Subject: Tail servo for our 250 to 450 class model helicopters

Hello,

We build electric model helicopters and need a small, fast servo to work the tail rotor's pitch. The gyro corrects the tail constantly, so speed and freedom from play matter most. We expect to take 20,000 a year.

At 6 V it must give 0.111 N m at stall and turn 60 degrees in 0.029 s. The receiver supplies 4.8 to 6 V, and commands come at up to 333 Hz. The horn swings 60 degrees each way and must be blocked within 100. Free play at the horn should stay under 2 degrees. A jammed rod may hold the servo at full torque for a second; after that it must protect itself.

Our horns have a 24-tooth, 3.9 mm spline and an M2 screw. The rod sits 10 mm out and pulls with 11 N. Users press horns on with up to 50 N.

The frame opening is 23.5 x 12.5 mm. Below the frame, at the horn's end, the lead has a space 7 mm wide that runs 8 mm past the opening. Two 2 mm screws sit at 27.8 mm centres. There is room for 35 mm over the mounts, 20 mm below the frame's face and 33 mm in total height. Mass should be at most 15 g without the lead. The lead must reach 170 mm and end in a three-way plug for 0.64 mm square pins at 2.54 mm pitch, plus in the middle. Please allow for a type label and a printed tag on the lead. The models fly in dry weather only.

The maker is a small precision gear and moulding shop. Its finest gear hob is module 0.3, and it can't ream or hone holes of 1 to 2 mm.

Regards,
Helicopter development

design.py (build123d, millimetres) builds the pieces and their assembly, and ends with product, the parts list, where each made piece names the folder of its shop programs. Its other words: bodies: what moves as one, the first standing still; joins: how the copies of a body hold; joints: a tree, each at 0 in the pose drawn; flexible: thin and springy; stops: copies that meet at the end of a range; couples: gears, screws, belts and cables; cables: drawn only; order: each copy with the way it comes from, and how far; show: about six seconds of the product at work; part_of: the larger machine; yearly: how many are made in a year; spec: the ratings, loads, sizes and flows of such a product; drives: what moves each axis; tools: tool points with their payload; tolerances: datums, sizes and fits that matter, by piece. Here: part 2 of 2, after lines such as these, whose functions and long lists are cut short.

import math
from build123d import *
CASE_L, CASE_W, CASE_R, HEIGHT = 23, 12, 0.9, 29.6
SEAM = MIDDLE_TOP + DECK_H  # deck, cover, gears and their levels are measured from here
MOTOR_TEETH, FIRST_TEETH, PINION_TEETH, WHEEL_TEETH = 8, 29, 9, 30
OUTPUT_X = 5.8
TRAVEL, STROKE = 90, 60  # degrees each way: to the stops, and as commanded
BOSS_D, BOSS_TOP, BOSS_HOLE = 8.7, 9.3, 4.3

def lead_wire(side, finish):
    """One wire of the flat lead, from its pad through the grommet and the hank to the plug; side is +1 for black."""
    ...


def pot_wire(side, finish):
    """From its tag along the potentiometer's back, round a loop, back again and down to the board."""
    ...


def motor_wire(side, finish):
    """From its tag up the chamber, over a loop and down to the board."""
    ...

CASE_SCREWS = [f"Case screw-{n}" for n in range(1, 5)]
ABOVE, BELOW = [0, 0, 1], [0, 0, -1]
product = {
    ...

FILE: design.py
    "couples": [
        {"follows": "third gear", "drive": "output", "ratio": -WHEEL_TEETH / PINION_TEETH, "between": ["Third pinion-1", "Output gear-1"]},
        {"follows": "second gear", "drive": "third gear", "ratio": -WHEEL_TEETH / PINION_TEETH, "between": ["Second pinion-1", "Wheel-2"]},
        {"follows": "first gear", "drive": "second gear", "ratio": -WHEEL_TEETH / PINION_TEETH, "between": ["First pinion-1", "Wheel-1"]},
        {"follows": "rotor", "drive": "first gear", "ratio": -FIRST_TEETH / MOTOR_TEETH, "between": ["Motor pinion-1", "First wheel-1"]},
    ],
    # At the 1.25 A that the bridge passes, 1.35 mN m x 134.3 x 0.9 a stage, less 2 mN m for bush and wiper, gives 0.117 N m; 49000 rpm, less 5% for drag, gives 2080 degrees a second.
    # The motor bears it for a second: then U1, which sees no movement at full drive, cuts the drive to 0.47 A, 1 W and 0.04 N m.
    "drives": [{"joint": "output", "by": ["Motor can-1", "Motor rotor-1"], "rated": 0.111, "peak": 0.111, "speed": 2070, "brake": False}],
    "tools": [{"on": "Output gear-1", "at": [OUTPUT_X, 0, HEIGHT], "payload_kg": 1.1}],  # the stall pull on a 10 mm horn; none is fitted, so it stands on the axis
    # Supply: 4.8 to 6 V from the receiver, 1.3 A at stall, by the plug (3 A) and the red and black wires to J1.
    # 3.3 V, 10 mA: from the regulator U2, for the controller U1 and the potentiometer.
    # Command: pulses at up to 333 Hz, by the orange wire to J1 and U1.
    # Motor: the H-bridge Q1 to Q4 (3 A; a line from U1 to each gate, so it drives, brakes or coasts), by a red and a blue wire from J2.
    # Potentiometer: three wires to J3, its wiper to U1's converter. There is no holding brake and no stop button: without the supply the drive is off.
    # The lead's three wires are joined to a flat cable, and their cores bend down into the board's holes
    "cables": [
        lead_wire(-1, "#e8641e plastic"), lead_wire(0, "#c8242b plastic"), lead_wire(1, "black plastic"),
        pot_wire(-1, "#c8242b plastic"), pot_wire(0, "white plastic"), pot_wire(1, "black plastic"),
        motor_wire(-1, "#c8242b plastic"), motor_wire(1, "#2456c8 plastic"),
    ],
    # The servo is built upside down, in its cover, so that every gear drops onto a standing shaft.
    "order": [
        {"put": ["Gear cover-1"]},
        {"put": ["Bearing inner ring-1", "Bearing outer ring-1"], "from": BELOW, "travel": 10},  # pressed by its outer ring
        {"put": ["Gear pin-1"], "from": BELOW, "travel": 10},
        {"put": ["Output gear-1"], "from": BELOW, "travel": 15},
        *[step for name, wheel_copy, pinion_copy in (("third gear", "Wheel-2", "Third pinion-1"), ("second gear", "Wheel-1", "Second pinion-1"), ("first gear", "First wheel-1", "First pinion-1"))
          for step in ({"group": name, "steps": [{"put": [wheel_copy]}, {"put": [pinion_copy], "from": ABOVE, "travel": 4}]}, {"put": ["@" + name], "from": BELOW, "travel": 12})],
        {"group": "deck", "steps": [
            {"put": ["Gear deck-1"]},
            {"put": ["Bush-1"], "from": ABOVE, "travel": 5}]},
        {"put": ["@deck"], "from": BELOW, "travel": 10},  # teeth, pin and tail are greased first
        {"put": ["Potentiometer-1", "Potentiometer rotor-1"], "from": BELOW, "travel": 5},  # with its wires on; the tail centres it for gluing
        {"put": ["Middle case-1"], "from": BELOW, "travel": 10},
        {"group": "motor", "steps": [
            {"put": ["Motor can-1", "Motor rotor-1"]},
            {"put": ["Motor pinion-1"], "from": ABOVE, "travel": 5}]},
        {"put": ["@motor"], "from": BELOW, "travel": 18},  # with its wires on
        # the lead and the five inner wires are soldered to the board while it is held off the case; then it is pressed into the cap
        {"group": "cap", "steps": [
            {"put": ["Bottom cap-1"]},
            {"put": ["Board-1"], "from": ABOVE, "travel": 5},
            {"put": ["Grommet-1"], "from": ABOVE, "travel": 5},
            {"put": ["Insulator-1"], "from": ABOVE, "travel": 5}]},
        {"put": ["@cap"], "from": BELOW, "travel": 8},
        {"put": CASE_SCREWS, "from": BELOW, "travel": 22},
        {"put": ["Roof label-1"], "from": ABOVE, "travel": 5},
        {"put": ["Side label-1"], "from": [0, -1, 0], "travel": 5},
        {"put": ["Plug-1"], "from": [-1, 0, 0], "travel": 5},
        {"put": ["Flag label-1"], "from": BELOW, "travel": 8},
    ],
    "show": [
        {"move": {"output": STROKE}, "seconds": 1},
        {"move": {"output": -STROKE}, "seconds": 1.6},
        {"move": {"output": STROKE / 2}, "seconds": 1.2},
        {"move": {"output": -STROKE / 4}, "seconds": 0.8},
        {"move": {"output": STROKE / 4}, "seconds": 0.7},
        {"move": {"output": 0}, "seconds": 0.7},
    ],
    "spec": {"grams": 12.9, "volts": 6, "loads": [
        {"joint": "output", "newton_metres": 0.111},
        {"on": "Output gear-1", "newtons": 11, "way": [0, 1, 0], "at": [OUTPUT_X, 0, (SEAM + BOSS_TOP + HEIGHT) / 2]},  # the pushrod at stall
        {"on": "Output gear-1", "newtons": 50, "way": BELOW, "at": [OUTPUT_X, 0, HEIGHT]}]},  # a horn being pushed on
}
